We make handling equipment for small warehouses and workshops, and sell it through dealers who also service it. They ask for a low mobile robot that drives under a four-legged rack, lifts it, carries it away and sets it down. We need the robot and its rack.

1. Volume: 300 a year, each with one rack. Works cost of the pair: at most EUR 9,000. One-off tooling: at most EUR 60,000.
2. Payload: 300 kg, rack included, on a load base of 600 x 600 mm. The load's centre may lie 60 mm off the middle in any direction and 500 mm above the floor.
3. Speed: 1.2 m/s on the level. Loaded, it climbs and holds on ramps of 7 degrees, up to 3 m long, and crosses square door sills of 20 mm.
4. Lifting takes at most 10 s. The rack's feet clear the floor by 20 mm or more, and its top stays below 450 mm while carried. Racks are set down within 10 mm of their mark.
5. With a rack it passes 800 mm doors, and turns on the spot where 1.2 m aisles cross.
6. It works 9 hours on a charge, moving a quarter of the time, and recharges itself within 7 hours at our existing dock. The dock gives 6 A through two level brushes, one above the other, 35 mm apart, their middle 124 mm above the floor.
7. People walk in the same aisles: ISO 3691-4 applies. One person must be able to push a stopped robot clear, even with a flat battery.
8. Floors are indoor, dry and dusty with carton fibre.
9. The robot weighs at most 85 kg. A dealer's mechanic changes battery and tyres with hand tools, leaving the body covers on.
10. We have machining, sheet metal, welding, painting and assembly. Regular suppliers do castings, forgings, extrusions, gears, springs, rubber, composites, circuit boards, and moulded, formed or printed plastics.

---

## Heights under the rack

The rack's frame is 660 x 700 mm and 365 mm high, in 32 mm tube, so its underside is at 333. The lowered deck is at 310, which leaves 23 mm for driving in. A 50 mm stroke then lifts the feet 27 mm; 40 mm would give only 17. The carried top is at 392 mm.

The body is 470 mm wide and passes between feet 568 mm apart. The main plate lies at 160 to 166 mm, with battery and belt below it, jacks and electronics above, and the tyres rising 4 mm through its notches.

Robot and load weigh 72 + 300 = 372 kg, or 3.65 kN. A 7 degree ramp pulls with 445 N. A stop at 1.1 m/s² needs 372 x 1.1 = 409 N at the tyres, and takes 1.2² / 2.2 = 0.65 m.

## Main choices

| Choice | Taken | Loses | Why |
|---|---|---|---|
| Grip | Drive wheel and rear castor share a rocker | Drive wheels on springs alone | At a friction of 0.5 the stop needs 818 N on the tyres. The empty robot weighs 706 N, so such springs would lift it |
| Drive | Direct-drive hub motors | Geared motors | A gearbox drags when the robot is pushed |
| Lift | Four ball screws, one belt, one motor | Central scissor | It takes the electronics' room, and one guide carries 2,943 N x 0.06 m = 177 N m |
| Screw | Ball, about 90 % efficient | Sliding, about 40 % | 6 N m instead of 2.7; overruled under the weak spots |
| Covers | Vacuum-formed ABS | Injection-moulded | A mould for a 730 mm shell would take most of the tooling money |

## Grip with and without a load

Two drive wheels stand in the middle and steer by their difference in speed; four castors steady them. The chassis rests on a cross shaft 150 mm behind the middle and on the front castors, 266 mm ahead. The shaft takes 266/416 = 64 % of a centred load. On each rocker the wheel is 150 mm ahead of the pivot and the castor's swivel 116 mm behind, so the wheel takes 116/266 = 44 % of that.

The tyres thus get about 820 N from the load. With the robot's weight and two 230 N springs, the estimate is 1,250 to 1,400 N, and 980 N at the worst load position. The stop then needs a friction of 409/980 = 0.42. The rockers swing 6.0 degrees down and 6.4 up, about 16 and 17 mm at the wheel, between rubber buffers.

Sills are the hard case. An 80 mm castor meets a 20 mm step at 60 degrees, so the front pair, with over 1.1 kN on it, needs 1.9 kN of push. Castors of 125 mm still need 1.2 kN, against about 700 N of grip, and would raise the whole robot. I keep 80 mm.

## A motor inside the tyre

The 170 x 50 mm tyre is bonded to an aluminium hub around a frameless motor. The hub turns on one double-row bearing, 3204, whose middle is 1.7 mm from the tyre's, so wheel load hardly bends the axle. The axle runs through the rocker to a spring-applied brake.

## Four posts on one belt

The jacks stand 304 x 416 mm apart. If the deck rocks on two diagonal posts, one takes 3.03 kN x (0.5 + 60/515) = 1.9 kN. A toothed belt keeps all four level. The self-locking worm gear motor holds them, and closed columns keep fibre off the screws.

| Axis | Needs | Has |
|---|---|---|
| Each wheel, laden, 3 degrees | 8 + 3 rolling = 11 N m | 12 rated |
| Each wheel, laden, 7 degrees | 19 + 3 = 22 N m | 30 peak |
| Both brakes, 7 degrees | 445 N x 0.085 m = 38 N m | 50 |
| Lift motor | 3.03 kN x 5 mm / (2π x 0.9) = 2.7 N m | 4 |
| Lift motor with 2 mm sliding screws, about 17 % efficient when poorly greased | 3.03 kN x 2 mm / (2π x 0.17) = 5.7 N m | To be chosen |
| Ball nut | 1.9 kN | 13.5 kN |
| Pivot shaft, at the clamp | 1.5 kN x 45 mm on 30 mm diameter = 25 MPa | S355 |
| Castor | 200 kg, estimated | 250 kg |

The rolling torque is an estimate.

## Seeing past the load

The safety scanner looks through a slot in the shell's front, 126 mm up and 80 degrees to each side, just ahead of the carried rack's legs. Its field is 1.4 m long at full speed. In doors it must narrow to 700 mm, since the model's 660 mm leaves each of the carried rack's feet 14 mm outside it. If the driver fails to brake, the brakes stop the robot in an estimated 0.96 m. A bumper strip, a stop button and a safety strip under the deck's rim back it up. Backward and turning on the spot, where this scanner does not see the whole path, the robot creeps at 0.1 m/s. That softens a collision but doesn't prevent it: sensors that stop it for people behind and beside it are to be worked out. A second scanner above the shell only navigates. A floor tag reader and wheel encoders place the rack.

## Pieces at 300 a year

| Pieces | Material | Process and what it asks |
|---|---|---|
| Main plate, side walls, nose plate | S355 | Laser; slots take the walls' tabs for welding |
| Cross walls, castor stools | S235 | Laser and bend |
| Pivot saddles and caps | S235 | Laser from plate, drilled on edge |
| Small brackets; low bracket | S235; S355 | Laser and bend |
| Pivot shaft; axles; posts | S355; C45; 303 stainless | Turned |
| Rockers | 6061 | Milled from three sides |
| Hubs, covers, carriers, blocks, columns | 6061 | Turned; bearing seats in one chucking |
| Spring seats, idler studs, post caps, spacers | 11SMnPb30 | Turned |
| Deck | 6061, 8 mm | Laser blank, routed |
| Electronics tray, upper frame, arches | 5052 | Laser; arches bent |
| Shell, band, neck | ABS | Vacuum-formed; 1.5 degrees of draft, openings trimmed |
| Light lenses | Polycarbonate | Injection-moulded |
| Contact bars | Brass | Milled, nickel-plated |
| Rack | S235 | Tube sawn and welded, laser-cut feet |

The jacks' seats are faced in one set-up after welding, so that the posts stand parallel.

Motors, brakes, ball screws, belt, bearings, castors, battery, computer, scanners and safety relay are bought.

## Power and leads

A 25.6 V, 30 Ah battery sits between the wheels. Two contactors in series feed the wheel driver. Each wheel's leads leave through the stator carrier, hang in a free loop beside the rocker and end in one plug under the plate. The band's leads come down a neck in the middle, which also gives access to the electronics once the deck and the service cover are off.

## Building and servicing

The welded chassis gets jacks, lift motor and belt. Both rockers are built up with their wheels, threaded onto the pivot shaft, raised together and held by two caps. Scanners, battery and electronics follow, then shell, band and deck.

The battery comes down on its tray with four screws and one plug. For tyres, two plugs and four cap screws release the shaft with both rockers; each hub, with its bonded tyre, then comes off with eight screws in its cover and six in its face. The belt is tensioned from below by sliding the motor in its slots.

## Check

| Need | Verdict |
|---|---|
| 1. Cost, tooling | Not costed: parts, labour and tools are still to be added up against EUR 9,000 and 60,000. Formed covers, laser-cut steel, one lift motor and stock castors serve it |
| 2. 300 kg, load base, offset | Shaft and castors carry it by calculation; sliding screws, deck, chassis, rockers and rack to be tested. The frame, 660 x 700 mm, takes the load base |
| 3. 1.2 m/s | Met: it takes 135 rpm, and the motor's 200 W at 12 N m is 159 rpm |
| 3. 7 degree ramp | Torque and brakes suffice. Motor heat over 30 s at 0.1 m/s, and grip on dust, to be tested |
| 3. 20 mm sill | Missed laden: it needs a ramp. Question to the buyer: may one be fixed on each side of every sill, at least 20 mm / tan 7° = 163 mm long? Empty, the tyres would need a friction of tan 40° = 0.84 to climb from rest, so it needs the ramps too; with a run-up, to be tested |
| 4. Lift time | 50 mm at 6 mm/s = 8.3 s, which takes 180 rpm on a 2 mm lead; to be tested with the new lift motor |
| 4. Height | Met: 392 mm, under 450 |
| 4. Clearance | 27 mm before the deck sags; to be tested laden |
| 4. 10 mm placing | To be tested |
| 5. Doors, crossings | Met in size: 688 mm over the feet for 800, 1,010 mm across corners for 1,200. Doors with the 700 mm scanner field, which leaves 50 mm on each side, to be tested |
| 6. 9 hours | 768 Wh / 80 W = 9.6 h on an estimated draw, so a battery that has lost over 6 % falls short. A larger one or a lower draw is to be worked out; the average draw to be tested |
| 6. Recharge, dock | Bars match the brushes; 30 Ah / 6 A = 5 h plus the final taper. Computer, router and scanners, if left on, take 34 W or 1.3 A of that, which makes it 6.4 h plus taper: what switches off at the dock must be settled, and the charge is to be tested |
| 7. ISO 3691-4 | Missed as long as a broken belt lets the deck sink; detection of people behind and beside the robot to be worked out; the rest to be tested |
| 7. Pushing | Brakes open by button; effort on the robot to be tested. Missed with a flat battery: the held cord and its cables are to be worked out |
| 8. Dust | Columns closed, jack bearings and hubs sealed; to be tested |
| 9. Mass | Met as drawn: 72 kg of 85, which leaves 13 kg for the changes to lift and brake release, the added sensors and any larger battery |
| 9. Service | Met: both jobs are done from below; a worn tyre is exchanged with its hub |

Weak spots, some of which must change:
- If the belt breaks, nothing holds the ball screws and the deck sinks. Sliding screws of 16 mm with a 2 mm lead, which lock even when greased, must replace them, with a lift motor that gives at least 6 N m at 180 rpm; its room and current, and the belt's load, are to be worked out.
- A new belt means taking down the rockers, idlers and battery tray.
- The brake levers sit about 130 mm in under the skirt. One brake gives 25 N m of the 38 needed on a 7 degree ramp, so the laden robot moves as soon as the first one opens, with a hand beside the tyre. Cables must bring both to one pull cord at the skirt's rear edge, and the brakes must close when it is let go; a tyre change then means unhooking the cables too. A lever's end moves up to 245 mm x sin 6.4° = 27 mm with its rocker, so the cables' sheaths must end on the rocker; their anchors, their run and the pull on the cord are to be worked out.
- A load too far back tilts the chassis; the robot senses this and sets the rack down.

The model that follows still has the ball screws, the latching levers without cables and the 660 mm door field. It can't be released until all three are changed and people behind and beside it are detected; the sill ramps wait only for the buyer's answer.

design.py (build123d, millimetres) builds the pieces and their assembly, and ends with product, the parts list, where each made piece names the folder of its shop programs. Its other words: bodies: what moves as one, the first standing still; joins: how the copies of a body hold; joints: a tree, each at 0 in the pose drawn; stops: copies that meet at the end of a range; couples: gears, screws, belts and cables; followers: pushed along until they touch; rolls: how it runs on the floor; springs: their two ends; cables: drawn only; order: each copy with the way it comes from, and how far; show: about six seconds of the product at work; along: threaded on before the wire is fixed; carries: the load of its use; yearly: how many are made in a year; spec: the ratings, loads, sizes and flows of such a product; drives: what moves each axis; tools: tool points with their payload. Part 1 of 4:

FILE: design.py
"""Shelf-lifting transport robot for 300 kg, with its rack. x across, y along (the contact end is the rear, at -y), z up."""

import functools
import math

from build123d import *


UP = (Align.CENTER, Align.CENTER, Align.MIN)
DOWN = (Align.CENTER, Align.CENTER, Align.MAX)
SIDES = (-1, 1)  # left, right; or rear, front
CORNERS = [(sx, sy) for sy in SIDES for sx in SIDES]

# Rack
RACK_W, RACK_L, RACK_H = 660, 700, 365
TUBE, TUBE_WALL, TUBE_R = 32, 1.5, 2
BAR_PITCH = 182
RAIL_Z = 143
FOOT_W, FOOT_L, FOOT_T, FOOT_R = 60, 72, 4, 4
FOOT_HOLE, FOOT_HOLE_EDGE = 4, 6.5
VENT_D, VENT_AT = 3, 60  # vents for welding, on the hidden side of each tube
CROSS_L = RACK_W - 2 * TUBE
BAR_L = (RACK_L - 3 * TUBE) / 2
LEG_L = RACK_H - TUBE - FOOT_T
RAIL_L = RACK_L - 2 * TUBE
LEG_VENT_AT = RACK_H - TUBE - RAIL_Z  # opens into the rail

# Shell
BODY_W, BODY_L, BODY_R = 470, 730, 88
END_FLAT, END_BOW = 80, 900  # each end is flat in the middle, then bows into the corners
SKIRT_Z, SHELL_TOP, SHELL_WALL = 80, 228, 3
DRAFT = 1.5
LEAN = math.tan(math.radians(DRAFT))
SHOULDER_Z = 197
SHELL_ROWS = [(0, SKIRT_Z), ((SHOULDER_Z - SKIRT_Z) * LEAN, SHOULDER_Z), (7.5, 201), (8, 206), (26, SHELL_TOP)]  # inset, height
SHELL_BLENDS = [(4, 1.5), (4, 6), (4, 1.5), (8, 5)]  # radius outside and inside, at each row above the skirt
WELLS = [(92 * sx, 268 * sy) for sx, sy in CORNERS]
WELL_D, WELL_DEEP, BOSS_D, BOSS_SPIGOT = 15, 8, 24, 18
TOP_SCREW_X, TOP_SCREW_Y, TOP_SCREW_PITCH, TOP_SCREW_HOLE = 166, 94, 12, 3.8
SONAR_X, SONAR_Z, SONAR_D = 14.5, 182, 19
CONTACT_Z, CONTACT_PITCH = 124, 35
CONTACT_L, CONTACT_W, CONTACT_H, CONTACT_R, CONTACT_CHAMFER = 68, 7, 6, 2, 1.5
PEG_D, PEG_L, PEG_PITCH, TERMINAL_L = 6, 2.5, 48, 11  # two pegs behind a contact bar, and its terminal between them
PANEL_HOLE = 16.5  # for the 16 mm sensors, socket and stop button
INSULATOR_W, INSULATOR_H, INSULATOR_T = 76, 52, 5
BUTTON_X, BUTTON_HOLE = 72, 19.5  # start button and charging socket at the front
CAMERA_Z, CAMERA_PITCH, CAMERA_HOLE = SONAR_Z, 27, 24
BUMPER_W, BUMPER_H, BUMPER_T, BUMPER_Z, BUMPER_LEAD_X, BUMPER_LEAD_Z = 400, 25, 5, 95, -85, 90
SCAN_Z, SCAN_SLOT_W, SCAN_SLOT_H, SCAN_SLOT_R, SCAN_SLOT_DEEP = 126, 396, 20, 6, 32  # the safety scanner looks through the front, 80 degrees to each side; the belt lies 120 behind (ISO 13857)
SCANNER_Y, SCANNER_W, SCANNER_D, SCANNER_H, SCANNER_PITCH = 294, 60, 54, 84, 44  # the scanner in the slot serves navigation only
RISER_T = 12
NECK_W, NECK_L, NECK_Y, NECK_R = 236, 330, 40, 24  # trunk in the middle of the slot: with the deck off, the electronics are reached through it
NECK_WALL, NECK_BRIM, NECK_PLAY = 2, 6, 1

# Band and deck
DECK_TOP, DECK_T, DECK_EDGE, DECK_INSET = 310, 8, 5, 1.5
DECK_Z = DECK_TOP - DECK_T
DECK_HOLES, DECK_HOLE_D = [(-186, 0), (186, 0), (0, -274), (0, 274)], 20
DECK_SCREWS = [(14 * sx, 19 * sy) for sx, sy in CORNERS]  # about each post
BAND_W, BAND_L, BAND_R = 428, 666, 74
BAND_FLOOR, BAND_WALL, BAND_EDGE = 268, 3.25, 4
EDGE_W, EDGE_T = 12, 3  # safety strip under the deck's rim, in the nip over the band
BAND_Z, BAND_TOP = BAND_FLOOR - BAND_WALL, DECK_Z - EDGE_T - 1
LIGHT_X, LIGHT_Z, LIGHT_W, LIGHT_H, LIGHT_R = 107, 284, 56, 21, 4
LENS_W, LENS_H, LENS_WALL, LENS_BOSS, LENS_PITCH = 72, 26, 2.2, 6, 63  # flange behind the window
LIGHT_BOARD_W, LIGHT_BOARD_H, BOARD_T = 70, 24, 1.6
LIGHT_PLUG = (0, -7)
STOP_D, STOP_RISE, STOP_TRAVEL = 31, 20, 4
SMALL_BUTTON_X, SMALL_BUTTON_Y, SMALL_BUTTON_D, SMALL_BUTTON_HOLE, SMALL_BUTTON_DEEP, SMALL_BUTTON_TRAVEL = 36, -315, 12, 12.5, 16, 1.5  # reset and brake release, under the band beside the stop button
SIDE_COVER_L, SIDE_COVER_H, SIDE_COVER_T, SIDE_COVER_Z = 260, 28, 1.5, 283
RADIO_L, RADIO_H, RADIO_R, ANTENNA_Y = 240, 16, 4, -30  # behind each side cover, a window in the metallic paint and its wall
STANDOFF_L, STANDOFF_HOLE = 20, 5
STANDOFFS = [(x * sx, y * sy) for x, y in ((185, 90), (55, 270)) for sx, sy in CORNERS]
FRAME_INSET, FRAME_T = 4.6, 4  # its edge backs the band's wall against knocks and the stop button's push
FRAME_Z = BAND_FLOOR + STANDOFF_L
HATCH_W, HATCH_L, HATCH_Y, HATCH_R = 228, 298, 51, 20  # the frame's opening over the neck
HATCH_T, HATCH_LAP, HATCH_END_LAP, HATCH_PITCH = 1.5, 12, 7, 120  # its cover
FLAG_Y, FLAG_W, FLAG_PITCH, FLAG_FOOT = -114, 108, 44, 20
SWITCH_W, SWITCH_L, SWITCH_H, SWITCH_PITCH = 14, 30, 8, 12
SWITCH_Y, SWITCH_XS = FLAG_Y - 3 - SWITCH_L / 2, (-22, 22, 46)  # upper and lower end switch, and the deck switch of the safety circuit
SWITCH_AHEAD = 5  # each end switch trips so far before its end of the stroke, and the encoder counts the rest
EDGE_SOCKET, EDGE_SOCKET_D, EDGE_SOCKET_L, EDGE_SOCKET_H, EDGE_SOCKET_DEEP = (80, -140), 10, 30, 7, 9

# Chassis
PLATE_W, PLATE_L, PLATE_R, PLATE_T, PLATE_Z = 420, 650, 45, 6, 160
PLATE_TOP = PLATE_Z + PLATE_T
NOTCH_X, NOTCH_L = 172, 146  # for the wheels
ARCH_T, ARCH_Z, ARCH_OUT, ARCH_FOOT, ARCH_PITCH = 1.5, 191, 226, 16, 90  # guards over the notches
TAB_W, TAB_H, TAB_PLAY = 24, 5, 0.2  # walls and stools stand in slots of the main plate
WALL_TABS, CROSS_TABS = (-70, 35, 140), (-60, 60)
SPOT_D, SPOT_DEEP = 82, 0.5  # the jacks' seats, faced in one set-up after welding
BAY_W, BAY_Z, BAY_REAR, BAY_FRONT = 172, 56, -100, 193  # inside of the battery bay
WALL_REAR, WALL_FRONT = -166, 208
CROSS_T, CROSS_R, CROSS_FOOT, CROSS_PITCH = 5, 5, 30, 130
SHEET_T, SHELL_BRACKET_T = 2.5, 3  # small brackets
BAY_SCREWS = [(sx * CROSS_PITCH / 2, y) for y in (BAY_REAR - CROSS_FOOT + 8, BAY_FRONT + CROSS_FOOT - 8) for sx in SIDES]
BATTERY_W, BATTERY_L, BATTERY_H = 166, 285, 100
BATTERY_Y = (BAY_REAR + BAY_FRONT) / 2
BATTERY_SCREWS = [(65 * sx, 115 * sy) for sx, sy in CORNERS]
BATTERY_PORT_Z, BATTERY_PORTS = 113, {"plus": 14, "minus": -20, "data": -35}
CROSS_NOTCH_W, CROSS_NOTCH_Z = 96, 124  # open below, so that the battery comes down with its leads on
WINDOW_W, WINDOW_L = 120, 246  # lightens the main plate
FUSES_W, FUSES_L, FUSES_H, FUSES_AT = 44, 40, 16, -12  # the fuses hang through the main plate, and are changed from below
MAIN_SWITCH_Y, MAIN_SWITCH_W, MAIN_SWITCH_H, MAIN_SWITCH_PITCH = 228, 54, 30, 42
CONNECTOR, CONNECTOR_W, CONNECTOR_L, CONNECTOR_PITCH = (-62, 274), 16, 52, 62  # the battery's plug and socket
CONNECTOR_UP, CONNECTOR_DOWN, CONNECTOR_PINS = 14, 25, {"data": -18, "minus": -6, "plus": 6, "start": 18}
WHEEL_SOCKET_X, WHEEL_SOCKET_Y, WHEEL_SOCKET_D, WHEEL_SOCKET_BORE = 122, -124, 25, 20  # each rocker has one plug, under the main plate
WHEEL_SOCKET_UP, WHEEL_SOCKET_DOWN, WHEEL_PLUG_L, WHEEL_PLUG_NOSE = 10, 16, 22, 8
WHEEL_LEADS = {"U": (3.6, -1, -1), "V": (3.6, -1, 1), "W": (3.6, 1, -1), "sensors": (4, 1, 1)}  # diameter, and corner of the bundle
BUNDLE, BUNDLE_SPREAD, BRAKE_LEAD_D, BRAKE_LEAD_AT = 2, 3, 3, -8  # from the bundle's middle: in the drive, and in the plug
LEAD_TURN_X, BRAKE_LEAD_X = 117, 111  # where the leads turn toward the plug
STOOL_W, STOOL_L, STOOL_R = 98, 72, 8
SAFETY_Y, SAFETY_Z, SAFETY_W, SAFETY_H, SAFETY_BASE = 308, 56, 80, 95, 54  # the safety scanner: its fan passes just ahead of the legs of a rack that is carried
SAFETY_PITCH, SAFETY_SCREW_ZS, SAFETY_BRACKET_T, SAFETY_BRACKET_L = 60, (70, 100), 4, 32
SAFETY_BACK = SAFETY_Y - SAFETY_W / 2
NOSE_PLAY, NOSE_NOTCH_PLAY = 1, 2  # behind the skirt, and round the safety scanner

# The low bracket and its floor sensor
LOW_W, LOW_Y, LOW_Z, LOW_TOP_L, LOW_FOOT_L, LOW_T, LOW_R = 52, -316, 46, 35, 48, 5, 8
FLOOR_SENSOR_L, FLOOR_SENSOR_H, FLOOR_SENSOR_Y = 70, 9, -299
BRACKET_PITCH = 30  # between its screws
LOW_SCREW_Y, FLOOR_SCREW_Y = LOW_Y + LOW_TOP_L - 10, LOW_Y + LOW_FOOT_L - 8
CAMERA_W, CAMERA_H, CAMERA_Y, CAMERA_SCREW_PITCH, CAMERA_BRACKET_W = 90, 25, 332, 45, 62
SHELL_FOOT_X = 194

# Castors
CASTOR_X, CASTOR_Y, CASTOR_H, CASTOR_TRAIL = 152, 266, 98, 24
CASTOR_D, CASTOR_W, CASTOR_GAP = 80, 60, 6
CASTOR_PLATE, CASTOR_PLATE_T, CASTOR_PITCH, CASTOR_THREAD, CASTOR_RACE = 68, 8, 52, 8, 58
CASTOR_SCREWS = [(sx * CASTOR_PITCH / 2, sy * CASTOR_PITCH / 2) for sx, sy in CORNERS]

# Rockers: each carries a drive wheel and a rear castor, and its pivot lies about midway, so that the wheel takes half of what the pivot carries
# A load that lies too far back tilts the chassis as it is lifted; the inertial unit sees that, and the rack is set down again
WHEEL_D, WHEEL_W = 170, 50
AXLE_Z = WHEEL_D / 2
PIVOT_Y, PIVOT_Z, PIVOT_D, PIVOT_STEP, PIVOT_BAR, PIVOT_PLAY = -150, 95, 25, 30, 32, 0.3
CLAMP_W, CLAMP_H, CLAMP_T, CLAMP_GAP, CLAMP_PITCH = 58, 28, 15, 1, 44  # with the two caps and plugs off, the shaft comes down with both rockers, and the tyres are free
ROCKER_W, ROCKER_H, PAD_W, PAD_TOP, PAD_BORE, PAD_BORE_DEEP = 42, 46, 72, 20, 15, 9
PAD_Y, WHEEL_Y, WHEEL_Z = -CASTOR_Y - PIVOT_Y, -PIVOT_Y, AXLE_Z - PIVOT_Z  # these and the next two lines are measured from the pivot
ARM_TOP, ARM_UNDER = WHEEL_Z + ROCKER_H / 2, WHEEL_Z - ROCKER_H / 2
SPRING_Y, BUFFER_YS, BUFFER_SEAT = 100, (-132, 140), 15
BUSH_OD, BUSH_L, BUSH_FLANGE, BUSH_WALL = 28, 16.5, 35, 1.5
PIVOT_SHOULDER = CASTOR_X - ROCKER_W / 2 - BUSH_WALL - 0.2
SHIM_AT, SHIM_T = CASTOR_X + ROCKER_W / 2 + BUSH_WALL + 0.2, 1
PIVOT_GROOVE = SHIM_AT + SHIM_T
SPRING_D, SPRING_WIRE, SPRING_COILS, SPRING_FREE = 22, 3, 11, 82
POCKET_D, POCKET_DEEP, SEAT_T = 26, 12, 3
SPRING_Z = PIVOT_Z + ARM_TOP - POCKET_DEEP
SPRING_L = PLATE_Z - SEAT_T - SPRING_Z
BUFFER_D, BUFFER_L = 20, 35
BUFFER_EDGES = [(abs(y) + BUFFER_D / 2, PLATE_Z - BUFFER_L - PIVOT_Z) for y in BUFFER_YS]
ROCKER_RANGE = [end * round(math.degrees(math.acos(top / math.hypot(*edge)) - math.atan2(*edge)), 1) for end, top, edge in zip(SIDES, (BUFFER_SEAT, ARM_TOP), BUFFER_EDGES)]  # 16 mm down and 17 up at the wheel

# Press fits: bearing seats are M7 and their journals k5; wrapped bushes and seals come oversize
SEAT_GRIP, JOURNAL_GRIP, BUSH_GRIP, SEAL_GRIP = 0.012, 0.008, 0.06, 0.2

# Shaft circlips to DIN 471: groove, thickness, lug's height, back, plier holes, lug's width, gap
PIVOT_CIRCLIP, SCREW_CIRCLIP, PULLEY_CIRCLIP = (23.9, 1.2, 4.4, 3, 2, 4, 4.2), (11.5, 1, 3.3, 1.8, 1.7, 3.4, 3.3), (9.6, 1, 3.3, 1.8, 1.5, 3.2, 2.8)
# Bore circlips to DIN 472: groove, thickness, lug's height, back, plier holes, gap
JACK_CIRCLIP, HUB_CIRCLIP = (33.7, 1.2, 5.4, 3.2, 2.5, 6.6), (49.5, 1.75, 6.4, 4.4, 2.5, 9)
# Parallel keys to DIN 6885: width and height, length, depth in the shaft, depth in the hub
AXLE_KEY, PULLEY_KEY = (6, 14, 3.5, 2.8), (3, 20, 1.8, 1.4)

# Hub drive, along its axle from the rocker's outer face: the axle turns with the wheel and runs through the rocker to the brake
DRIVE_X = CASTOR_X + ROCKER_W / 2
WHEEL_IN = 3
WHEEL_OUT = WHEEL_IN + WHEEL_W
HUB_D, HUB_BORE, HUB_STEP, HUB_FLOOR = 149, 132, 126, 48.5
COVER_T, COVER_PCD, COVER_SCREWS = 4, 140, 8
AXLE_D, AXLE_THREAD, AXLE_SHOULDER, AXLE_PILOT = 20, 16, 26, 22
AXLE_FLANGE, AXLE_FLANGE_AT, AXLE_PCD, AXLE_SCREWS = 48, 43, 38, 6
HUB_BEARING, HUB_BEARING_AT = (20, 47, 20.6, 28), 16  # 3204: bore, outside, width, inner ring
CARRIER_D, CARRIER_BORE, CARRIER_PILOT, PILOT_L, RELIEF_D, RELIEF_DEEP = 80, 28, 34, 3, 41, 1.5
CARRIER_SCREWS = [(26 * sx, 14 * sy) for sx, sy in CORNERS]
LEAD_R, LEAD_HOLE, LEAD_SLOT_W, LEAD_EXIT = 31, 10, 12, 66  # the motor's leads leave behind the axle
BRAKE_D, BRAKE_L, BRAKE_BORE, BRAKE_PCD, BRAKE_HUB_L, BRAKE_SINK = 110, 30, 40, 96, 17, 6.5
BRAKE_PLATE_D, BRAKE_PLATE_T = 108, 6
BRAKE_AT = -ROCKER_W - BRAKE_PLATE_T
LEVER_AT, LEVER_T, LEVER_BORE, LEVER_W, LEVER_REACH, LEVER_SWING = 8, 4, 104, 16, 95, 25  # the brake's hand release points forward, and latches when it is pulled down
SEAL_D, SEAL_W = 90, 5
STATOR_D, STATOR_BORE, STACK_AT, STACK_L, AIR_GAP = 119, 76, 16, 26, 0.6
TERMINAL_W, TERMINAL_T = 12, 4
READER_R, READER_TURN, READER_D, READER_DEEP, RING_D, RING_W = 30, 40, 5, 6, 54, 5

# The raised disc on each wheel's face
HUB_DISC_D, HUB_DISC_T = 112, 1

# Lift: four ball screw jacks on one belt
STROKE, LEAD = 50, 5
JACK_X, JACK_Y = 152, 208
JACKS = [(JACK_X * sx, JACK_Y * sy) for sx, sy in CORNERS]
FLANGE_D, FLANGE_T, FLANGE_PCD = 79, 7, 69
BLOCK_SPIGOT, BLOCK_BOTTOM, BLOCK_TOP = 42, -11, 13  # from the main plate's top
JACK_BEARING = (12, 32, 15.9, 18.4)  # 3201
JACK_BEARING_AT = -8
SHOULDER_AT = PLATE_TOP + JACK_BEARING_AT + JACK_BEARING[2]
COLUMN_D, COLUMN_BORE, COLUMN_CLEAR, COLUMN_PCD = 56, 50, 33.5, 46
COLUMN_Z = PLATE_TOP + FLANGE_T
SCREW_D, SCREW_L, DRIVE_END = 16, 118, 10  # the thread runs a lead past the nut at the upper stop
NUT_D, NUT_L, NUT_FLANGE, NUT_FLANGE_T, NUT_PCD, NUT_FLAT = 28, 50, 48, 10, 38, 40  # DIN 69051 form B
NUT_ANGLES = (45, 135, 225, 315)
POST_D, POST_BORE, POST_FLANGE_T, POST_PCD, POST_Z = 32, 18, 8, 25, 196
GUIDE_D, GUIDE_L = 36, 30
OVERRUN = 0.5  # beyond each end of the stroke, up to the metal stop
CAP_D, CAP_BORE, CAP_RECESS, CAP_WELL_D, CAP_WELL = 59, 12, 1.5, 35, 4.4
CAP_FLOAT = 0.5  # each way: the caps are set to the deck's holes, so that the posts run free
CAP_Z = FRAME_Z + FRAME_T + OVERRUN
POST_L = CAP_Z + CAP_RECESS - POST_Z
COLUMN_ROOF = POST_Z + POST_FLANGE_T + STROKE + OVERRUN - COLUMN_Z
PULLEY_TEETH, PULLEY_OD, PULLEY_L, PULLEY_HUB_L, PULLEY_TOP = 20, 30.69, 27, 7, 155.5  # HTD 5M
BELT_PITCH, BELT_W, BELT_BACK, BELT_LAND, BELT_TOOTH = 5, 15, 1.17, 0.57, 1.9
BELT_Z = PULLEY_TOP - (PULLEY_L + PULLEY_HUB_L) / 2
IDLER_X, IDLER_Y, IDLER_D, IDLER_L, STUD_L, IDLER_WASHER_T = 36, -160, 34, 20, 31, 3
IDLER_BEARING = (10, 26, 8, 15.1)  # 6000
MOTOR_Y = -244.9  # takes up the 1800 mm belt
MOTOR_SCREWS = [(39 * sx, 22 * sy) for sx, sy in CORNERS]
MOTOR_FOOT, MOTOR_SLIDE = 10, 6  # its screws stand in slots of the main plate, so that the belt is tensioned from below
MOTOR_AXIS, MOTOR_END, MOTOR_D, GEARBOX_H = (12, 27), 130, 52, 50  # the armature's axis (x, z) and end (y), from the output shaft

# Electronics tray
TRAY_W, TRAY_NOSE_W, TRAY_REAR, TRAY_STEP, TRAY_FRONT, TRAY_T = 300, 210, -105, 164, 235, 5
TRAY_TOP = PLATE_TOP + TRAY_T
TRAY_SCREWS = [(-39, -97), (35, -97), (-44, 227), (37, 227), (-142, 70), (142, 29)]
EAR_L, EAR_T, PORT_H = 10, 3.5, 4
UNITS = {  # place, size, and the terminals on top
    "Wheel driver": ((-96, -18, TRAY_TOP), (97, 140, 24), {"plus": (-10, 58), "minus": (36, 58), "bus": (20, 58), "quick stop": (-30, 58),
                                                           **{f"{hand} {core}": (x + 11 * k, -58) for hand, x in (("left", -40), ("right", 7)) for k, core in enumerate(WHEEL_LEADS)}}),
    "First contactor": ((-70, 110, TRAY_TOP), (40, 46, 25), {"in": (10, -13), "out": (-10, -13), "coil": (-10, 14), "mirror": (10, 14)}),
    "Second contactor": ((-122, 110, TRAY_TOP), (40, 46, 25), {"in": (10, -13), "out": (-10, -13), "coil": (-10, 14), "mirror": (10, 14)}),
    "Speed monitor": ((-3, -52, TRAY_TOP), (56, 76, 22), {"left in": (-18, -28), "right in": (18, -28), "left out": (-18, 0), "right out": (18, 0), "link": (0, 28)}),
    "Converter": ((-3, 68, TRAY_TOP), (56, 56, 22), {"in": (0, -19), "computer": (19, 19), "router": (0, 19), "scanner": (-19, 19)}),
    "Safety relay": ((-3, 172, TRAY_TOP), (66, 90, 23), {"left brake": (-22, -36), "stop": (-8, -36), "edge": (8, -36), "right brake": (22, -36),
                                                        "quick stop": (-22, -18), "monitor": (-8, -18), "deck": (8, -18), "board": (22, -18),
                                                        "reset": (-22, 0), "release": (-8, 0), "supply": (8, 0), "lift": (22, 0),
                                                        "first": (-22, 18), "first mirror": (-8, 18),
                                                        "second": (-22, 36), "second mirror": (-8, 36), "bumper": (8, 36), "scanner": (22, 36)}),
    "Computer": ((94, 96, TRAY_TOP), (104, 104, 30), {"camera": (-42, 43), "router": (-21, 43), "scanner": (0, 43), "supply": (21, 43), "bus": (42, 43)}),
    "Router": ((72, 198, TRAY_TOP), (56, 44, 20), {"supply": (-18, 12), "computer": (0, -12), "left": (-20, -12), "right": (20, -12)}),
    "Charge relay": ((-72, -200, PLATE_TOP), (30, 34, 26), {"in": (0, -10), "out": (-7, 9), "coil": (7, 9)}),
    "Fuse block": ((80, -204, PLATE_TOP), (56, 76, 22), {"drives": (-22, 31), "drives minus": (-11, 31), "plus": (0, 31), "minus": (11, 31), "converter": (22, 31),
                                                        "socket": (-22, -31), "charge": (-11, -31), "charge minus": (0, -31), "safety": (11, -31), "board": (22, -31)}),
}
BOARD_AT, BOARD_W, BOARD_L, BOARD_R, BOARD_STAND = (94, -38), 100, 120, 3, 10
BOARD_Z = PLATE_TOP + BOARD_STAND
BOARD_HOLES = [(45 * sx, 55 * sy) for sx, sy in CORNERS]
PLUGS = {  # on the control board
    "supply": (-29, -52), "safety": (-3, -52), "lift motor": (23, -52),
    "lift encoder": (44, -36), "left sonar": (44, -21), "right sonar": (44, -6), "floor": (44, 9), "dock": (44, 23), "relay": (44, 38),
    "charge": (-44, -34), "battery": (-44, -2), "driver": (-44, 11), "computer": (-44, 24),
    "lower": (-31, 54), "upper": (-18, 54), "light 1": (-5, 54), "light 2": (6, 54), "light 3": (17, 54), "light 4": (28, 54),
}
PLUG_H = 6
POWER_Z, SIGNAL_Z = 218, 222  # the wires cross just under the shell's top
BAND_WIRE_Z, LOOP_Z = 277, 250  # under the upper frame; and in the neck, over the Ethernet and USB plugs


# ---- Shapes that several pieces share

def circle_of(count, diameter, start=0):
    return [(diameter / 2 * math.cos(a), diameter / 2 * math.sin(a)) for a in (math.radians(start + 360 * k / count) for k in range(count))]


def turned(*corners):
    """The half section of a turned piece: (diameter, z), or (diameter, z, chamfer)."""
    points, outline = [Vector(c[0] / 2, c[1]) for c in corners], []
    for k, (point, corner) in enumerate(zip(points, corners)):
        neighbours = (points[k - 1], points[(k + 1) % len(points)])
        outline += [point + (n - point).normalized() * corner[2] for n in neighbours] if len(corner) > 2 else [point]
    with BuildSketch(Plane.XZ) as half:
        with BuildLine():
            Polyline(*outline, close=True)
        make_face()
    return half.sketch


def drill(places, z, diameter, depth, way=-1):
    """Blind holes with the drill's point, from the level z, downward or upward."""
    point = diameter / 2 * math.tan(math.radians(31))
    with BuildPart(mode=Mode.PRIVATE) as bit:
        revolve(turned((0, 0), (diameter, 0), (diameter, way * depth), (0, way * (depth + point))), Axis.Z)
    return [Pos(x, y, z) * bit.part for x, y in places]


def tapped(places, z, thread, length, depth, way=-1):
    """Blind tapped holes: the thread at its major diameter, and the tap drill beyond it."""
    core = thread - PITCH[thread]
    point = core / 2 * math.tan(math.radians(31))
    with BuildPart(mode=Mode.PRIVATE) as bit:
        revolve(turned((0, 0), (thread, 0), (thread, way * length), (core, way * length), (core, way * depth), (0, way * (depth + point))), Axis.Z)
    return [Pos(x, y, z) * bit.part for x, y in places]


def folded(path, width, thickness=SHEET_T, radius=SHEET_T):
    """A strip along y, bent to a path of (x, z) corners on the middle of the sheet."""
    with BuildPart(mode=Mode.PRIVATE) as strip:
        with BuildLine(Plane.XZ) as middle:
            FilletPolyline(*path, radius=radius + thickness / 2)
        start, second = (Vector(x, 0, z) for x, z in path[:2])
        with BuildSketch(Plane(start, x_dir=(0, 1, 0), z_dir=second - start)):
            Rectangle(width, thickness)
        sweep(path=middle.wire())
    return strip.part


def plan(inset, width=BODY_W, length=BODY_L, corner=BODY_R):
    """The outline of shell, band and deck: straight sides, round corners and bowed ends."""
    side, end, bow, r = width / 2 - inset, length / 2 - inset, END_BOW - inset, corner - inset
    turn = math.asin((side - r - END_FLAT / 2) / (bow - r))
    bow_end = (END_FLAT / 2 + bow * math.sin(turn), end - bow * (1 - math.cos(turn)))
    side_end = end - bow + (bow - r) * math.cos(turn)
    with BuildSketch(mode=Mode.PRIVATE) as outline:
        with BuildLine():
            RadiusArc((END_FLAT / 2, end), bow_end, bow)
            RadiusArc(bow_end, (side, side_end), r)
            mirror(about=Plane.YZ)
            mirror(about=Plane.XZ)
            for s in SIDES:
                Line((-END_FLAT / 2, s * end), (END_FLAT / 2, s * end))
                Line((s * side, -side_end), (s * side, side_end))
        make_face()
    return outline.sketch


def on_end(end, x, z, reach, lean):
    """A place on a bowed end that is reach from the middle there: z points out of the wall, y up along it."""
    inset = BODY_L / 2 - reach if lean > 0 else BAND_L / 2 - reach
    turn = math.copysign(math.asin(max(abs(x) - END_FLAT / 2, 0) / (END_BOW - inset)), x)
    y = end * (reach - (END_BOW - inset) * (1 - math.cos(turn)))
    out = Vector(math.sin(turn), end * math.cos(turn), lean)
    return Location(Plane((x, y, z), x_dir=Vector(0, 0, 1).cross(out), z_dir=out))


def on_shell(end, x, z):
    return on_end(end, x, z, BODY_L / 2 - (z - SKIRT_Z) * LEAN, LEAN)


def on_band(end, x, z=LIGHT_Z):
    return on_end(end, x, z, BAND_L / 2 - (BAND_TOP - z) * LEAN, -LEAN)


def on_band_side(side, z=SIDE_COVER_Z):
    """The middle of a side: z points out of the wall, x forward."""
    return Location(Plane((side * (BAND_W / 2 - (BAND_TOP - z) * LEAN), 0, z), x_dir=(0, 1, 0), z_dir=(side, 0, -LEAN)))


def neck_plan(out=0):
    with BuildSketch(mode=Mode.PRIVATE) as outline:
        with Locations((0, NECK_Y)):
            RectangleRounded(NECK_W + 2 * out, NECK_L + 2 * out, NECK_R + out)
    return outline.sketch


def keyway(key, diameter, z):
    """The seat of a key in a shaft along z, open toward +x."""
    return key_place(key, diameter, z) * make_key(key)


def key_place(key, diameter, z):
    return Location((diameter / 2 - key[2], 0, z), (0, 90, 0))


def rim_at(shape, z):
    return shape.edges().filter_by(lambda e: abs(e.start_point().Z - z) + abs(e.end_point().Z - z) + abs(e.center().Z - z) < 0.01)


PITCH = {3: 0.5, 4: 0.7, 5: 0.8, 6: 1, 8: 1.25}
CLEAR = {3: 3.4, 4: 4.5, 5: 5.5, 6: 6.6, 8: 9}
SINK = {3: 6.72, 4: 8.96, 5: 11.2, 6: 13.44}  # ISO 10642 heads


# ---- Rack

def square_tube(length, mitred=False, vent=VENT_AT):
    """Along x, about its middle; mitres leave the -y side the longer."""
    with BuildPart() as tube:
        with BuildSketch(Plane.YZ):
            RectangleRounded(TUBE, TUBE, TUBE_R)
            RectangleRounded(TUBE - 2 * TUBE_WALL, TUBE - 2 * TUBE_WALL, TUBE_R - TUBE_WALL, mode=Mode.SUBTRACT)
        extrude(amount=length / 2, both=True)
        if mitred:
            for s in SIDES:
                split(bisect_by=Plane((s * (length - TUBE) / 2, 0, 0), z_dir=(-s, -1, 0)))
        with Locations((length / 2 - vent, 0, -TUBE / 2)):
            Cylinder(VENT_D / 2, 4 * TUBE_WALL, mode=Mode.SUBTRACT)
    return tube.part


def make_rack_side():
    return square_tube(RACK_L, mitred=True)


def make_rack_end():
    return square_tube(RACK_W, mitred=True)


def make_rack_cross_tube():
    return square_tube(CROSS_L)


def make_rack_bar():
    return square_tube(BAR_L)


def make_rack_leg():
    return square_tube(LEG_L, vent=LEG_VENT_AT)


def make_rack_rail():
    return square_tube(RAIL_L)


def make_rack_foot():
    with BuildPart() as foot:
        with BuildSketch():
            RectangleRounded(FOOT_W, FOOT_L, FOOT_R)
            with GridLocations(FOOT_W - 2 * FOOT_HOLE_EDGE, FOOT_L - 2 * FOOT_HOLE_EDGE, 2, 2):
                Circle(FOOT_HOLE / 2, mode=Mode.SUBTRACT)
        extrude(amount=FOOT_T)
    return foot.part


# ---- Covers

@functools.cache
def shell_body(wall=0, past=0):
    """The shell's outer body; with wall, the room inside it. It runs on below the skirt by past."""
    line = [Vector(-past * LEAN, SKIRT_Z - past), *(Vector(row) for row in SHELL_ROWS[1:]), Vector(BODY_R, SHELL_TOP)]
    inward = [(b - a).normalized().cross(Vector(0, 0, 1)) for a, b in zip(line, line[1:])]
    rows = [line[0] + Vector(wall / inward[0].X, 0)] + [p + (a + b) * (wall / (1 + a.dot(b))) for p, a, b in zip(line[1:], inward, inward[1:])]
    with BuildPart(mode=Mode.PRIVATE) as body:
        loft([Pos(0, 0, row.Y) * plan(row.X) for row in rows], ruled=True)
        for row, radii in zip(rows[1:], SHELL_BLENDS):
            fillet(rim_at(body, row.Y), radii[wall > 0])
    return body.part


SHELL_TOP_HOLES = [(JACKS, COLUMN_D + 2), (WELLS, BOSS_SPIGOT + 0.2), ([(0, SCANNER_Y)], SCANNER_D + 3)]
TOP_SCREWS = [(sx * TOP_SCREW_X, sy * TOP_SCREW_Y + s * TOP_SCREW_PITCH / 2) for sx, sy in CORNERS for s in SIDES]
CONTACTS = [on_shell(-1, 0, CONTACT_Z) * Pos(0, s * CONTACT_PITCH / 2) for s in SIDES]
PEGS = [contact * Pos(s * PEG_PITCH / 2, 0) for contact in CONTACTS for s in SIDES]
TERMINALS = [contact * Pos(0, 0, -TERMINAL_L) for contact in CONTACTS]
SONARS = [on_shell(-1, s * SONAR_X, SONAR_Z) for s in SIDES]
DOCK_SENSOR = on_shell(-1, 0, CONTACT_Z)
START_BUTTON, CHARGE_SOCKET = on_shell(1, BUTTON_X, SONAR_Z), on_shell(1, -BUTTON_X, SONAR_Z)
BUMPER_LEAD = on_shell(1, BUMPER_LEAD_X, BUMPER_LEAD_Z)
SHELL_END_HOLES = [(PEGS + CONTACTS, PEG_D + 0.4), ([*SONARS, DOCK_SENSOR, CHARGE_SOCKET], PANEL_HOLE), ([START_BUTTON], BUTTON_HOLE), ([BUMPER_LEAD], 5),
                   ([on_shell(1, k * CAMERA_PITCH, CAMERA_Z) for k in (-1, 0, 1)], CAMERA_HOLE)]


def make_shell():
    with BuildPart() as shell:
        add(shell_body())
        add(shell_body(SHELL_WALL, 5), mode=Mode.SUBTRACT)
        extrude(neck_plan(NECK_PLAY), amount=SHELL_TOP, mode=Mode.SUBTRACT)
        for places, diameter in [*SHELL_TOP_HOLES, (TOP_SCREWS, TOP_SCREW_HOLE)]:
            with Locations(*[(x, y, SHELL_TOP) for x, y in places]):
                Cylinder(diameter / 2, 4 * SHELL_WALL, mode=Mode.SUBTRACT)
        for places, diameter in SHELL_END_HOLES:
            with Locations(*places):
                Cylinder(diameter / 2, 4 * SHELL_WALL, mode=Mode.SUBTRACT)
        with BuildSketch(Plane.XZ.offset(-BODY_L / 2)):
            with Locations((0, SCAN_Z)):
                RectangleRounded(SCAN_SLOT_W, SCAN_SLOT_H, SCAN_SLOT_R)
        extrude(amount=SCAN_SLOT_DEEP, mode=Mode.SUBTRACT)
    return shell.part


def make_shell_boss():
    """Bonded under the shell's top; its spigot shows as the rim of a screw well."""
    seat = SHELL_TOP - SHELL_WALL - PLATE_TOP
    top = seat + SHELL_WALL
    with BuildPart() as boss:
        revolve(turned((CLEAR[6], 0), (BOSS_D, 0, 0.5), (BOSS_D, seat), (BOSS_SPIGOT, seat), (BOSS_SPIGOT, top, 0.3), (WELL_D, top), (WELL_D, top - WELL_DEEP), (CLEAR[6], top - WELL_DEEP)), Axis.Z)
    return boss.part


NECK_DEEP = BAND_FLOOR - SHELL_TOP + SHELL_WALL


def neck_body(wall=0, past=0):
    with BuildPart(mode=Mode.PRIVATE) as body:
        loft([Pos(0, 0, z) * neck_plan(z * LEAN - wall) for z in (-NECK_DEEP - past, wall)], ruled=True)
    return body.part


def make_neck():
    """Its brim is bonded to the band's floor at z = 0, and its wall hangs down into the shell's top."""
    with BuildPart() as neck:
        add(neck_body())
        extrude(neck_plan(NECK_BRIM), amount=NECK_WALL)
        add(neck_body(NECK_WALL, 5), mode=Mode.SUBTRACT)
        for z, radius in ((0, NECK_PLAY), (NECK_WALL, NECK_PLAY + NECK_WALL)):
            fillet(neck.faces().filter_by(Plane.XY).filter_by_position(Axis.Z, z, z)[0].inner_wires()[0].edges(), radius)
    return neck.part


def band_plan(inset):
    return plan(inset, BAND_W, BAND_L, BAND_R)


@functools.cache
def band_body(wall=0, past=0):
    with BuildPart(mode=Mode.PRIVATE) as body:
        loft([Pos(0, 0, z) * band_plan(wall + (BAND_TOP - z) * LEAN) for z in (BAND_Z + wall, BAND_TOP + past)], ruled=True)
        fillet(rim_at(body, BAND_Z + wall), BAND_EDGE - 0.8 * wall)
    return body.part


SMALL_BUTTON_HOLES = [(s * SMALL_BUTTON_X, SMALL_BUTTON_Y) for s in SIDES]
BAND_FLOOR_HOLES = [(JACKS, COLUMN_D + 2)]
LIGHTS = [on_band(sy, sx * LIGHT_X) for sx, sy in CORNERS]
STOP_BUTTON = on_band(-1, 0)


def make_band():
    with BuildPart() as band:
        add(band_body())
        add(band_body(BAND_WALL, 5), mode=Mode.SUBTRACT)
        extrude(neck_plan(NECK_PLAY), amount=BAND_TOP, mode=Mode.SUBTRACT)
        for places, diameter in [*BAND_FLOOR_HOLES, (STANDOFFS, STANDOFF_HOLE), (SMALL_BUTTON_HOLES, SMALL_BUTTON_HOLE)]:
            with Locations(*[(x, y, BAND_Z) for x, y in places]):
                Cylinder(diameter / 2, 4 * BAND_WALL, mode=Mode.SUBTRACT)
        with BuildSketch(Plane.XZ):
            with Locations((-LIGHT_X, LIGHT_Z), (LIGHT_X, LIGHT_Z)):
                RectangleRounded(LIGHT_W, LIGHT_H, LIGHT_R)
        extrude(amount=BAND_L, both=True, mode=Mode.SUBTRACT)
        with BuildSketch(Plane.YZ):
            with Locations((0, SIDE_COVER_Z)):
                RectangleRounded(RADIO_L, RADIO_H, RADIO_R)
        extrude(amount=BAND_W, both=True, mode=Mode.SUBTRACT)
        with Locations(STOP_BUTTON):
            Cylinder(PANEL_HOLE / 2, 4 * BAND_WALL, mode=Mode.SUBTRACT)
    return band.part


def make_side_cover():
    """Bonded over a window in the band's side."""
    with BuildPart() as cover:
        with BuildSketch():
            RectangleRounded(SIDE_COVER_L, SIDE_COVER_H, 1)
        extrude(amount=SIDE_COVER_T)
    return cover.part


LENS_BACK = -BAND_WALL - LENS_WALL - 0.7
LENS_SEAT = LENS_BACK - 4


def make_light_lens():
    """The window's face is z = 0; the flange follows the band's bow and carries the light board on two bosses."""
    with BuildPart() as lens:
        with BuildSketch(Plane.XY.offset(LENS_BACK)):
            RectangleRounded(LENS_W, LENS_H, 3)
        extrude(amount=-LENS_BACK, taper=3)
        with Locations(Location((0, 0, -END_BOW), (90, 0, 0))):
            Cylinder(END_BOW - BAND_WALL - 0.05, 2 * LENS_H, mode=Mode.INTERSECT)
        with BuildSketch(Plane.XY.offset(LENS_BACK)):
            RectangleRounded(LIGHT_W - 0.6, LIGHT_H - 0.3, LIGHT_R)
        extrude(amount=-LENS_BACK, taper=2)
        with BuildSketch(Plane.XY.offset(LENS_BACK)):
            RectangleRounded(LIGHT_W - 2 * LENS_WALL, LIGHT_H - 2 * LENS_WALL + 0.3, 2)
        extrude(amount=-LENS_BACK - LENS_WALL, taper=3, mode=Mode.SUBTRACT)
        fillet(rim_at(lens, -LENS_WALL), 0.6)
        with Locations(*[(s * LENS_PITCH / 2, 0, LENS_SEAT) for s in SIDES]):
            Cone(LENS_BOSS / 2 - 0.4, LENS_BOSS / 2 - 0.2, LENS_BACK - LENS_SEAT, align=UP)
            fillet(rim_at(lens, LENS_BACK).filter_by(GeomType.CIRCLE).filter_by(lambda e: e.is_closed), 0.6)
            Cone(0.95, 0.9, 5.4, align=UP, mode=Mode.SUBTRACT)
    return lens.part


def make_light_board():
    with BuildPart() as board:
        with BuildSketch():
            RectangleRounded(LIGHT_BOARD_W, LIGHT_BOARD_H, 2)
            with GridLocations(LENS_PITCH, 0, 2, 1):
                Circle(1.25, mode=Mode.SUBTRACT)
        extrude(amount=BOARD_T)
    return board.part


FLAG_SCREWS = [(s * FLAG_PITCH / 2, FLAG_Y - FLAG_FOOT + 6) for s in SIDES]
DECK_SCREW_PLACES = [(x + dx, y + dy) for x, y in JACKS for dx, dy in DECK_SCREWS]
FLAG_TAP = (3, 4.5, 5.5)  # thread, its length, depth drilled


def make_deck():
    with BuildPart() as deck:
        extrude(band_plan(DECK_INSET), amount=DECK_T, dir=(0, 0, 1))
        fillet(rim_at(deck, DECK_T), DECK_EDGE)
        with Locations(*[(x, y, DECK_T) for x, y in DECK_HOLES]):
            Hole(DECK_HOLE_D / 2)
        with Locations(*[(x, y, DECK_T) for x, y in DECK_SCREW_PLACES]):
            CounterSinkHole(CLEAR[6] / 2, SINK[6] / 2, counter_sink_angle=90)
        add(tapped(FLAG_SCREWS, 0, *FLAG_TAP, way=1), mode=Mode.SUBTRACT)
    return deck.part


CONTACT_TAP = (3, 6, 6.8)


def make_contact_bar():
    """Its back lies on z = 0; the ends slope so that the charger's brushes ride on."""
    pegs = [(s * PEG_PITCH / 2, 0) for s in SIDES]
    with BuildPart() as bar:
        Box(CONTACT_L, CONTACT_W, CONTACT_H, align=UP)
        fillet(bar.edges().filter_by(Axis.Z), CONTACT_R)
        chamfer(rim_at(bar, CONTACT_H), CONTACT_CHAMFER)
        with Locations(*pegs):
            Cylinder(PEG_D / 2, PEG_L, align=DOWN)
        Cylinder(PEG_D / 2, TERMINAL_L, align=DOWN)  # the lug sits on brass, not on the plastics
        add(tapped(pegs, -PEG_L, *CONTACT_TAP, way=1) + tapped([(0, 0)], -TERMINAL_L, *CONTACT_TAP, way=1), mode=Mode.SUBTRACT)
    return bar.part


def make_contact_insulator():
    with BuildPart() as plate:
        with BuildSketch():
            RectangleRounded(INSULATOR_W, INSULATOR_H, 5)
            Circle(PANEL_HOLE / 2, mode=Mode.SUBTRACT)
            with GridLocations(PEG_PITCH, CONTACT_PITCH, 2, 2):
                Circle(2, mode=Mode.SUBTRACT)
            with GridLocations(0, CONTACT_PITCH, 1, 2):
                Circle(PEG_D / 2 + 0.5, mode=Mode.SUBTRACT)
        extrude(amount=INSULATOR_T)
    return plate.part


# ---- Chassis

def around(centres, offsets):
    return [(x + dx, y + dy) for x, y in centres for dx, dy in offsets]


def ears(unit):
    """Where a unit's screws stand, from its middle: four, or two on a narrow one."""
    w, l, _ = UNITS[unit][1]
    return [(x, s * (l + EAR_L) / 2) for s in SIDES for x in ((-w / 2 + 8, w / 2 - 8) if w > 60 else (0,))]


def unit_screws(unit):
    return around([UNITS[unit][0][:2]], ears(unit))


TRAY_UNITS = [unit for unit in UNITS if UNITS[unit][0][2] == TRAY_TOP]
FRONT_CASTORS = [(s * CASTOR_X, CASTOR_Y) for s in SIDES]
JACK_SCREWS = around(JACKS, circle_of(4, FLANGE_PCD))
BUFFERS = [(s * CASTOR_X, PIVOT_Y + y) for y in BUFFER_YS for s in SIDES]
SPRINGS = [(s * CASTOR_X, PIVOT_Y + SPRING_Y) for s in SIDES]
IDLERS = [(s * IDLER_X, IDLER_Y) for s in SIDES]
SCANNER_SCREWS = [(sx * SCANNER_PITCH / 2, sy * SCANNER_PITCH / 2) for sx, sy in CORNERS]
LOW_SCREWS = [(s * BRACKET_PITCH / 2, LOW_SCREW_Y) for s in SIDES]
SHELL_FEET = [(sx * SHELL_FOOT_X, sy * TOP_SCREW_Y + s * TOP_SCREW_PITCH / 2) for sx, sy in CORNERS for s in SIDES]
ARCH_X = NOTCH_X - 1
ARCH_HOLES = [(ARCH_X - ARCH_FOOT + 7, s * ARCH_PITCH / 2) for s in SIDES]
ARCH_SCREWS = [(s * x, y) for s in SIDES for x, y in ARCH_HOLES]
CONNECTOR_HOLES = [(0, s * CONNECTOR_PITCH / 2) for s in SIDES]
WHEEL_SOCKETS = [(s * WHEEL_SOCKET_X, WHEEL_SOCKET_Y) for s in SIDES]
SAFETY_HANGERS = [(s * SAFETY_PITCH / 2, SAFETY_BACK - SAFETY_BRACKET_L + 9) for s in SIDES]
PLATE_TAPS = {4: TRAY_SCREWS + SHELL_FEET + LOW_SCREWS + ARCH_SCREWS + around([CONNECTOR], CONNECTOR_HOLES) + unit_screws("Charge relay") + unit_screws("Fuse block"),
              5: JACK_SCREWS + SAFETY_HANGERS, 6: WELLS + BUFFERS + SPRINGS + IDLERS}
PLATE_SLOTS = [([(s * (BAY_W + PLATE_T) / 2, y) for s in SIDES for y in WALL_TABS], PLATE_T, TAB_W),
               ([(x, y) for x in CROSS_TABS for y in (BAY_REAR - CROSS_T / 2, BAY_FRONT + CROSS_T / 2)], TAB_W, CROSS_T),
               (around(FRONT_CASTORS, [(s * (STOOL_W - PLATE_T) / 2, 0) for s in SIDES]), PLATE_T, TAB_W)]
PLATE_DRILLS = around([(0, SCANNER_Y)], SCANNER_SCREWS)

def main_plate_outline():
    with BuildSketch(mode=Mode.PRIVATE) as outline:
        RectangleRounded(PLATE_W, PLATE_L, PLATE_R)
        with GridLocations(2 * NOTCH_X + 100, 0, 2, 1):
            RectangleRounded(100, NOTCH_L, 12, mode=Mode.SUBTRACT)
        fillet(outline.vertices().filter_by(lambda v: abs(abs(v.Y) - NOTCH_L / 2) < 0.01 and abs(v.X) > PLATE_W / 2 - 1), 4)
        with Locations((0, BATTERY_Y)):
            RectangleRounded(WINDOW_W, WINDOW_L, 20, mode=Mode.SUBTRACT)
        with Locations((0, MOTOR_Y)):
            SlotCenterToCenter(MOTOR_SLIDE, 16, rotation=90, mode=Mode.SUBTRACT)
            with Locations(*MOTOR_SCREWS):
                SlotCenterToCenter(MOTOR_SLIDE, CLEAR[5], rotation=90, mode=Mode.SUBTRACT)
        with Locations(*around([UNITS["Fuse block"][0][:2]], [(0, FUSES_AT)])):
            RectangleRounded(FUSES_W + 1, FUSES_L + 1, 5.5, mode=Mode.SUBTRACT)
        with Locations(CONNECTOR):
            RectangleRounded(CONNECTOR_W + 1, CONNECTOR_L + 1, 2, mode=Mode.SUBTRACT)
        for places, across, along in PLATE_SLOTS:
            with Locations(*places):
                Rectangle(across + TAB_PLAY, along + TAB_PLAY, mode=Mode.SUBTRACT)
        for places, diameter in ((JACKS, BLOCK_SPIGOT + 0.5), (WHEEL_SOCKETS, WHEEL_SOCKET_D + 0.5), (around(FRONT_CASTORS, CASTOR_SCREWS), 15)):  # the last let the driver through
            with Locations(*places):
                Circle(diameter / 2, mode=Mode.SUBTRACT)
    return outline.sketch


def make_main_plate():
    with BuildPart() as plate:
        extrude(main_plate_outline(), amount=PLATE_T)
        for diameter, places in [*PLATE_TAPS.items(), (CLEAR[4], PLATE_DRILLS)]:
            with Locations(*places):
                Cylinder(diameter / 2, PLATE_T, align=UP, mode=Mode.SUBTRACT)
        with Locations(*[(x, y, PLATE_T) for x, y in JACKS]):
            Cylinder(SPOT_D / 2, SPOT_DEEP, align=DOWN, mode=Mode.SUBTRACT)
    return plate.part


def make_side_wall():
    """Flat: x runs along the robot and y up, from the floor under the axle. The lug for the saddle passes under the belt, and the pivot shaft comes in from below."""
    lug_rear, lug_top, notch = PIVOT_Y - CLAMP_W / 2 - 4, PIVOT_Z + CLAMP_H + 4, PIVOT_STEP / 2 + 0.4
    with BuildPart() as wall:
        with BuildSketch() as outline:
            Polygon((WALL_REAR, PLATE_Z), (WALL_REAR, lug_top), (lug_rear, lug_top), (lug_rear, PIVOT_Z), (PIVOT_Y + notch, PIVOT_Z), (BAY_REAR - CROSS_FOOT, BAY_Z), (WALL_FRONT, BAY_Z), (WALL_FRONT, PLATE_Z), align=None)
            fillet(outline.vertices().filter_by(lambda v: v.Y < PLATE_Z - 1 and abs(v.Y - PIVOT_Z) > 1), 6)
            with Locations(*[(y, PLATE_Z) for y in WALL_TABS]):
                Rectangle(TAB_W, 2 * TAB_H)
            with Locations((PIVOT_Y, PIVOT_Z)):
                Circle(notch, mode=Mode.SUBTRACT)
            with Locations((BATTERY_Y + 60, (PLATE_Z + BAY_Z) / 2)):
                SlotOverall(110, 40, mode=Mode.SUBTRACT)  # lets the battery's heat out
        extrude(amount=PLATE_T)
    return wall.part


def beside_tabs(width, tabs):
    """What is cut from a strip's end to leave its tabs: x runs along the strip, about the tabs' middle."""
    with BuildSketch(mode=Mode.PRIVATE) as scrap:
        Rectangle(TAB_H, width)
        with Locations(*[(0, y) for y in tabs]):
            Rectangle(TAB_H, TAB_W, mode=Mode.SUBTRACT)
    return scrap.sketch


CROSS_TAB_Z = PLATE_Z - BAY_Z + TAB_H / 2
CROSS_PATH = [(CROSS_T / 2, CROSS_TAB_Z + TAB_H / 2), (CROSS_T / 2, CROSS_T / 2), (CROSS_FOOT, CROSS_T / 2)]
CROSS_TAPS = [(CROSS_FOOT - 8, s * CROSS_PITCH / 2) for s in SIDES]
CROSS_NOTCH_R = 10


def make_cross_wall():
    """The bay's end face is x = 0; the feet point away from the bay."""
    with BuildPart() as wall:
        add(folded(CROSS_PATH, BAY_W, CROSS_T, CROSS_R))
        extrude(Location((0, 0, CROSS_TAB_Z), (0, 90, 0)) * beside_tabs(BAY_W, CROSS_TABS), amount=CROSS_FOOT, both=True, mode=Mode.SUBTRACT)
        with BuildSketch(Plane.YZ):
            RectangleRounded(CROSS_NOTCH_W, 2 * (CROSS_NOTCH_Z - BAY_Z), CROSS_NOTCH_R)
        extrude(amount=CROSS_FOOT, mode=Mode.SUBTRACT)
        with Locations(*CROSS_TAPS):
            Cylinder(2.5, CROSS_T, align=UP, mode=Mode.SUBTRACT)
    return wall.part


STOOL_TAB_Z = PLATE_Z - CASTOR_H + TAB_H / 2
STOOL_PATH = [(s * (STOOL_W - PLATE_T) / 2, z) for s, z in ((-1, STOOL_TAB_Z + TAB_H / 2), (-1, PLATE_T / 2), (1, PLATE_T / 2), (1, STOOL_TAB_Z + TAB_H / 2))]


def make_castor_stool():
    with BuildPart() as stool:
        add(folded(STOOL_PATH, STOOL_L, PLATE_T, STOOL_R))
        extrude(Location((0, 0, STOOL_TAB_Z), (0, 90, 0)) * beside_tabs(STOOL_L, [0]), amount=STOOL_W, both=True, mode=Mode.SUBTRACT)
        with Locations(*CASTOR_SCREWS):
            Cylinder(CLEAR[CASTOR_THREAD] / 2, PLATE_T, align=UP, mode=Mode.SUBTRACT)
    return stool.part


def make_nose_plate():
    """Welded to the stools' fronts, it backs the skirt behind the bumper strip and guards the safety scanner."""
    inset, rear = (CASTOR_H + PLATE_T - SKIRT_Z) * LEAN + SHELL_WALL + NOSE_PLAY, CASTOR_Y + STOOL_L / 2
    with BuildPart() as nose:
        with BuildSketch() as outline:
            add(plan(inset))
            with Locations((0, rear)):
                Rectangle(BUMPER_W, BODY_L, align=(Align.CENTER, Align.MIN), mode=Mode.INTERSECT)
            fillet(outline.vertices().filter_by(lambda v: abs(v.X) > BUMPER_W / 2 - 1), 3)
            with Locations((0, SAFETY_Y)):
                RectangleRounded(SAFETY_W + 2 * NOSE_NOTCH_PLAY, SAFETY_W + 2 * NOSE_NOTCH_PLAY, 10, mode=Mode.SUBTRACT)
        extrude(amount=PLATE_T, dir=(0, 0, 1))
    return nose.part


CLAMP_SCREWS, CLAMP_TAP = [(s * CLAMP_PITCH / 2, 0) for s in SIDES], (6, 15, 19)


def clamp_half():
    """Seen along the pivot shaft, about its axis."""
    with BuildSketch(mode=Mode.PRIVATE) as half:
        with Locations((0, CLAMP_H)):
            Rectangle(CLAMP_W, CLAMP_H - CLAMP_GAP / 2, align=(Align.CENTER, Align.MAX))
        Circle(PIVOT_STEP / 2, mode=Mode.SUBTRACT)
        fillet(half.vertices(), 1)
    return half.sketch


def make_pivot_saddle():
    """Welded to the side wall, in line with its fellow on a bar; the chassis rests on the shaft here."""
    with BuildPart() as saddle:
        extrude(Plane.XZ * clamp_half(), amount=CLAMP_T / 2, both=True)
        add(tapped(CLAMP_SCREWS, CLAMP_GAP / 2, *CLAMP_TAP, way=1), mode=Mode.SUBTRACT)
    return saddle.part


def make_pivot_cap():
    with BuildPart() as cap:
        extrude(Plane.XZ * clamp_half(), amount=CLAMP_T / 2, both=True)
        with Locations(*CLAMP_SCREWS):
            Cylinder(CLEAR[6] / 2, CLAMP_H, align=UP, mode=Mode.SUBTRACT)
    return cap.part


PIVOT_MIDDLE = BAY_W / 2 - PIVOT_PLAY


def make_pivot_shaft():
    """Its inner shoulders place it between the side walls."""
    journal, root, end = PIVOT_D - 0.04, PIVOT_CIRCLIP[0], PIVOT_GROOVE + 4
    with BuildPart() as shaft:
        revolve(turned((0, 0), (PIVOT_BAR, 0), (PIVOT_BAR, PIVOT_MIDDLE), (PIVOT_STEP, PIVOT_MIDDLE), (PIVOT_STEP, PIVOT_SHOULDER, 0.5), (journal, PIVOT_SHOULDER), (journal, PIVOT_GROOVE),
                       (root, PIVOT_GROOVE), (root, PIVOT_GROOVE + 1.3), (journal, PIVOT_GROOVE + 1.3), (journal, end, 1), (0, end)), Axis.Z)  # grooves to DIN 471
        mirror(about=Plane.XY)
    return shaft.part


ARCH_L, ARCH_SOLE = NOTCH_L + 2, PLATE_TOP + ARCH_T / 2
ARCH_PATH = [(ARCH_X - ARCH_FOOT, ARCH_SOLE), (ARCH_X, ARCH_SOLE), (ARCH_X, ARCH_Z), (ARCH_OUT, ARCH_Z)]
ARCH_END_PATH = [(s * ARCH_L / 2, z) for s, z in ((-1, PLATE_TOP + 1), (-1, ARCH_Z), (1, ARCH_Z), (1, PLATE_TOP + 1))]
ARCH_WALL_L, ARCH_END_W = ARCH_L - 8, ARCH_OUT - ARCH_X - 4


def make_wheel_arch():
    """Keeps what the tyre throws off the electronics; the shell closes its outer side."""
    with BuildPart() as arch:
        add(folded(ARCH_PATH, ARCH_WALL_L, ARCH_T, ARCH_T))
        add(Location((ARCH_OUT - ARCH_END_W / 2, 0, 0), (0, 0, 90)) * folded(ARCH_END_PATH, ARCH_END_W, ARCH_T, ARCH_T))
        with Locations(*[(x, y, ARCH_SOLE) for x, y in ARCH_HOLES]):
            Cylinder(CLEAR[4] / 2, ARCH_T, mode=Mode.SUBTRACT)
    return arch.part


MAIN_SWITCH_SCREWS = [(sx * MAIN_SWITCH_PITCH / 2, sy * MAIN_SWITCH_PITCH / 2) for sx, sy in CORNERS]


def make_battery_tray():
    """Its tongue carries the main switch, between the front castors."""
    side, tongue = BAY_W / 2 + PLATE_T, MAIN_SWITCH_W / 2 + 7
    half = [(side, BAY_REAR - CROSS_FOOT - 2), (side, BAY_FRONT + CROSS_FOOT + 2), (tongue, BAY_FRONT + CROSS_FOOT + 2), (tongue, MAIN_SWITCH_Y + tongue)]
    with BuildPart() as tray:
        with BuildSketch() as outline:
            Polygon(*half, *[(-x, y) for x, y in reversed(half)], align=None)
            fillet(outline.vertices(), 10)
            for places, diameter in ((BAY_SCREWS + around([(0, BATTERY_Y)], BATTERY_SCREWS), 6), (around([(0, MAIN_SWITCH_Y)], MAIN_SWITCH_SCREWS), CLEAR[4]), ([(0, MAIN_SWITCH_Y)], 34)):
                with Locations(*places):
                    Circle(diameter / 2, mode=Mode.SUBTRACT)
        extrude(amount=SHEET_T)
    return tray.part


HALF_SHEET = SHEET_T / 2
LOW_PATH = [(LOW_Y + LOW_TOP_L, PLATE_Z - LOW_T / 2), (LOW_Y + LOW_T / 2, PLATE_Z - LOW_T / 2), (LOW_Y + LOW_T / 2, LOW_Z + LOW_T / 2), (LOW_Y + LOW_FOOT_L, LOW_Z + LOW_T / 2)]
LOW_HOLES = [(LOW_SCREW_Y, x, z, d) for z, d in ((PLATE_Z, CLEAR[4]), (LOW_Z + LOW_T, 9)) for x, _ in LOW_SCREWS]  # the lower pair lets screw and driver through
LOW_TAPS = [(FLOOR_SCREW_Y, x) for x, _ in LOW_SCREWS]


def make_low_bracket():
    """x runs along the robot."""
    with BuildPart() as bracket:
        add(folded(LOW_PATH, LOW_W, LOW_T, LOW_R))
        for x, y, top, diameter in LOW_HOLES + [(x, y, LOW_Z + LOW_T, 3) for x, y in LOW_TAPS]:
            with Locations((x, y, top)):
                Cylinder(diameter / 2, LOW_T, align=DOWN, mode=Mode.SUBTRACT)
    return bracket.part


CAMERA_HANG = SCANNER_Y + SCANNER_PITCH / 2  # it hangs on the scanner's front screws
CAMERA_PATH = [(CAMERA_HANG - 8, PLATE_Z - HALF_SHEET), (CAMERA_Y - HALF_SHEET, PLATE_Z - HALF_SHEET), (CAMERA_Y - HALF_SHEET, CAMERA_Z + CAMERA_H / 2)]
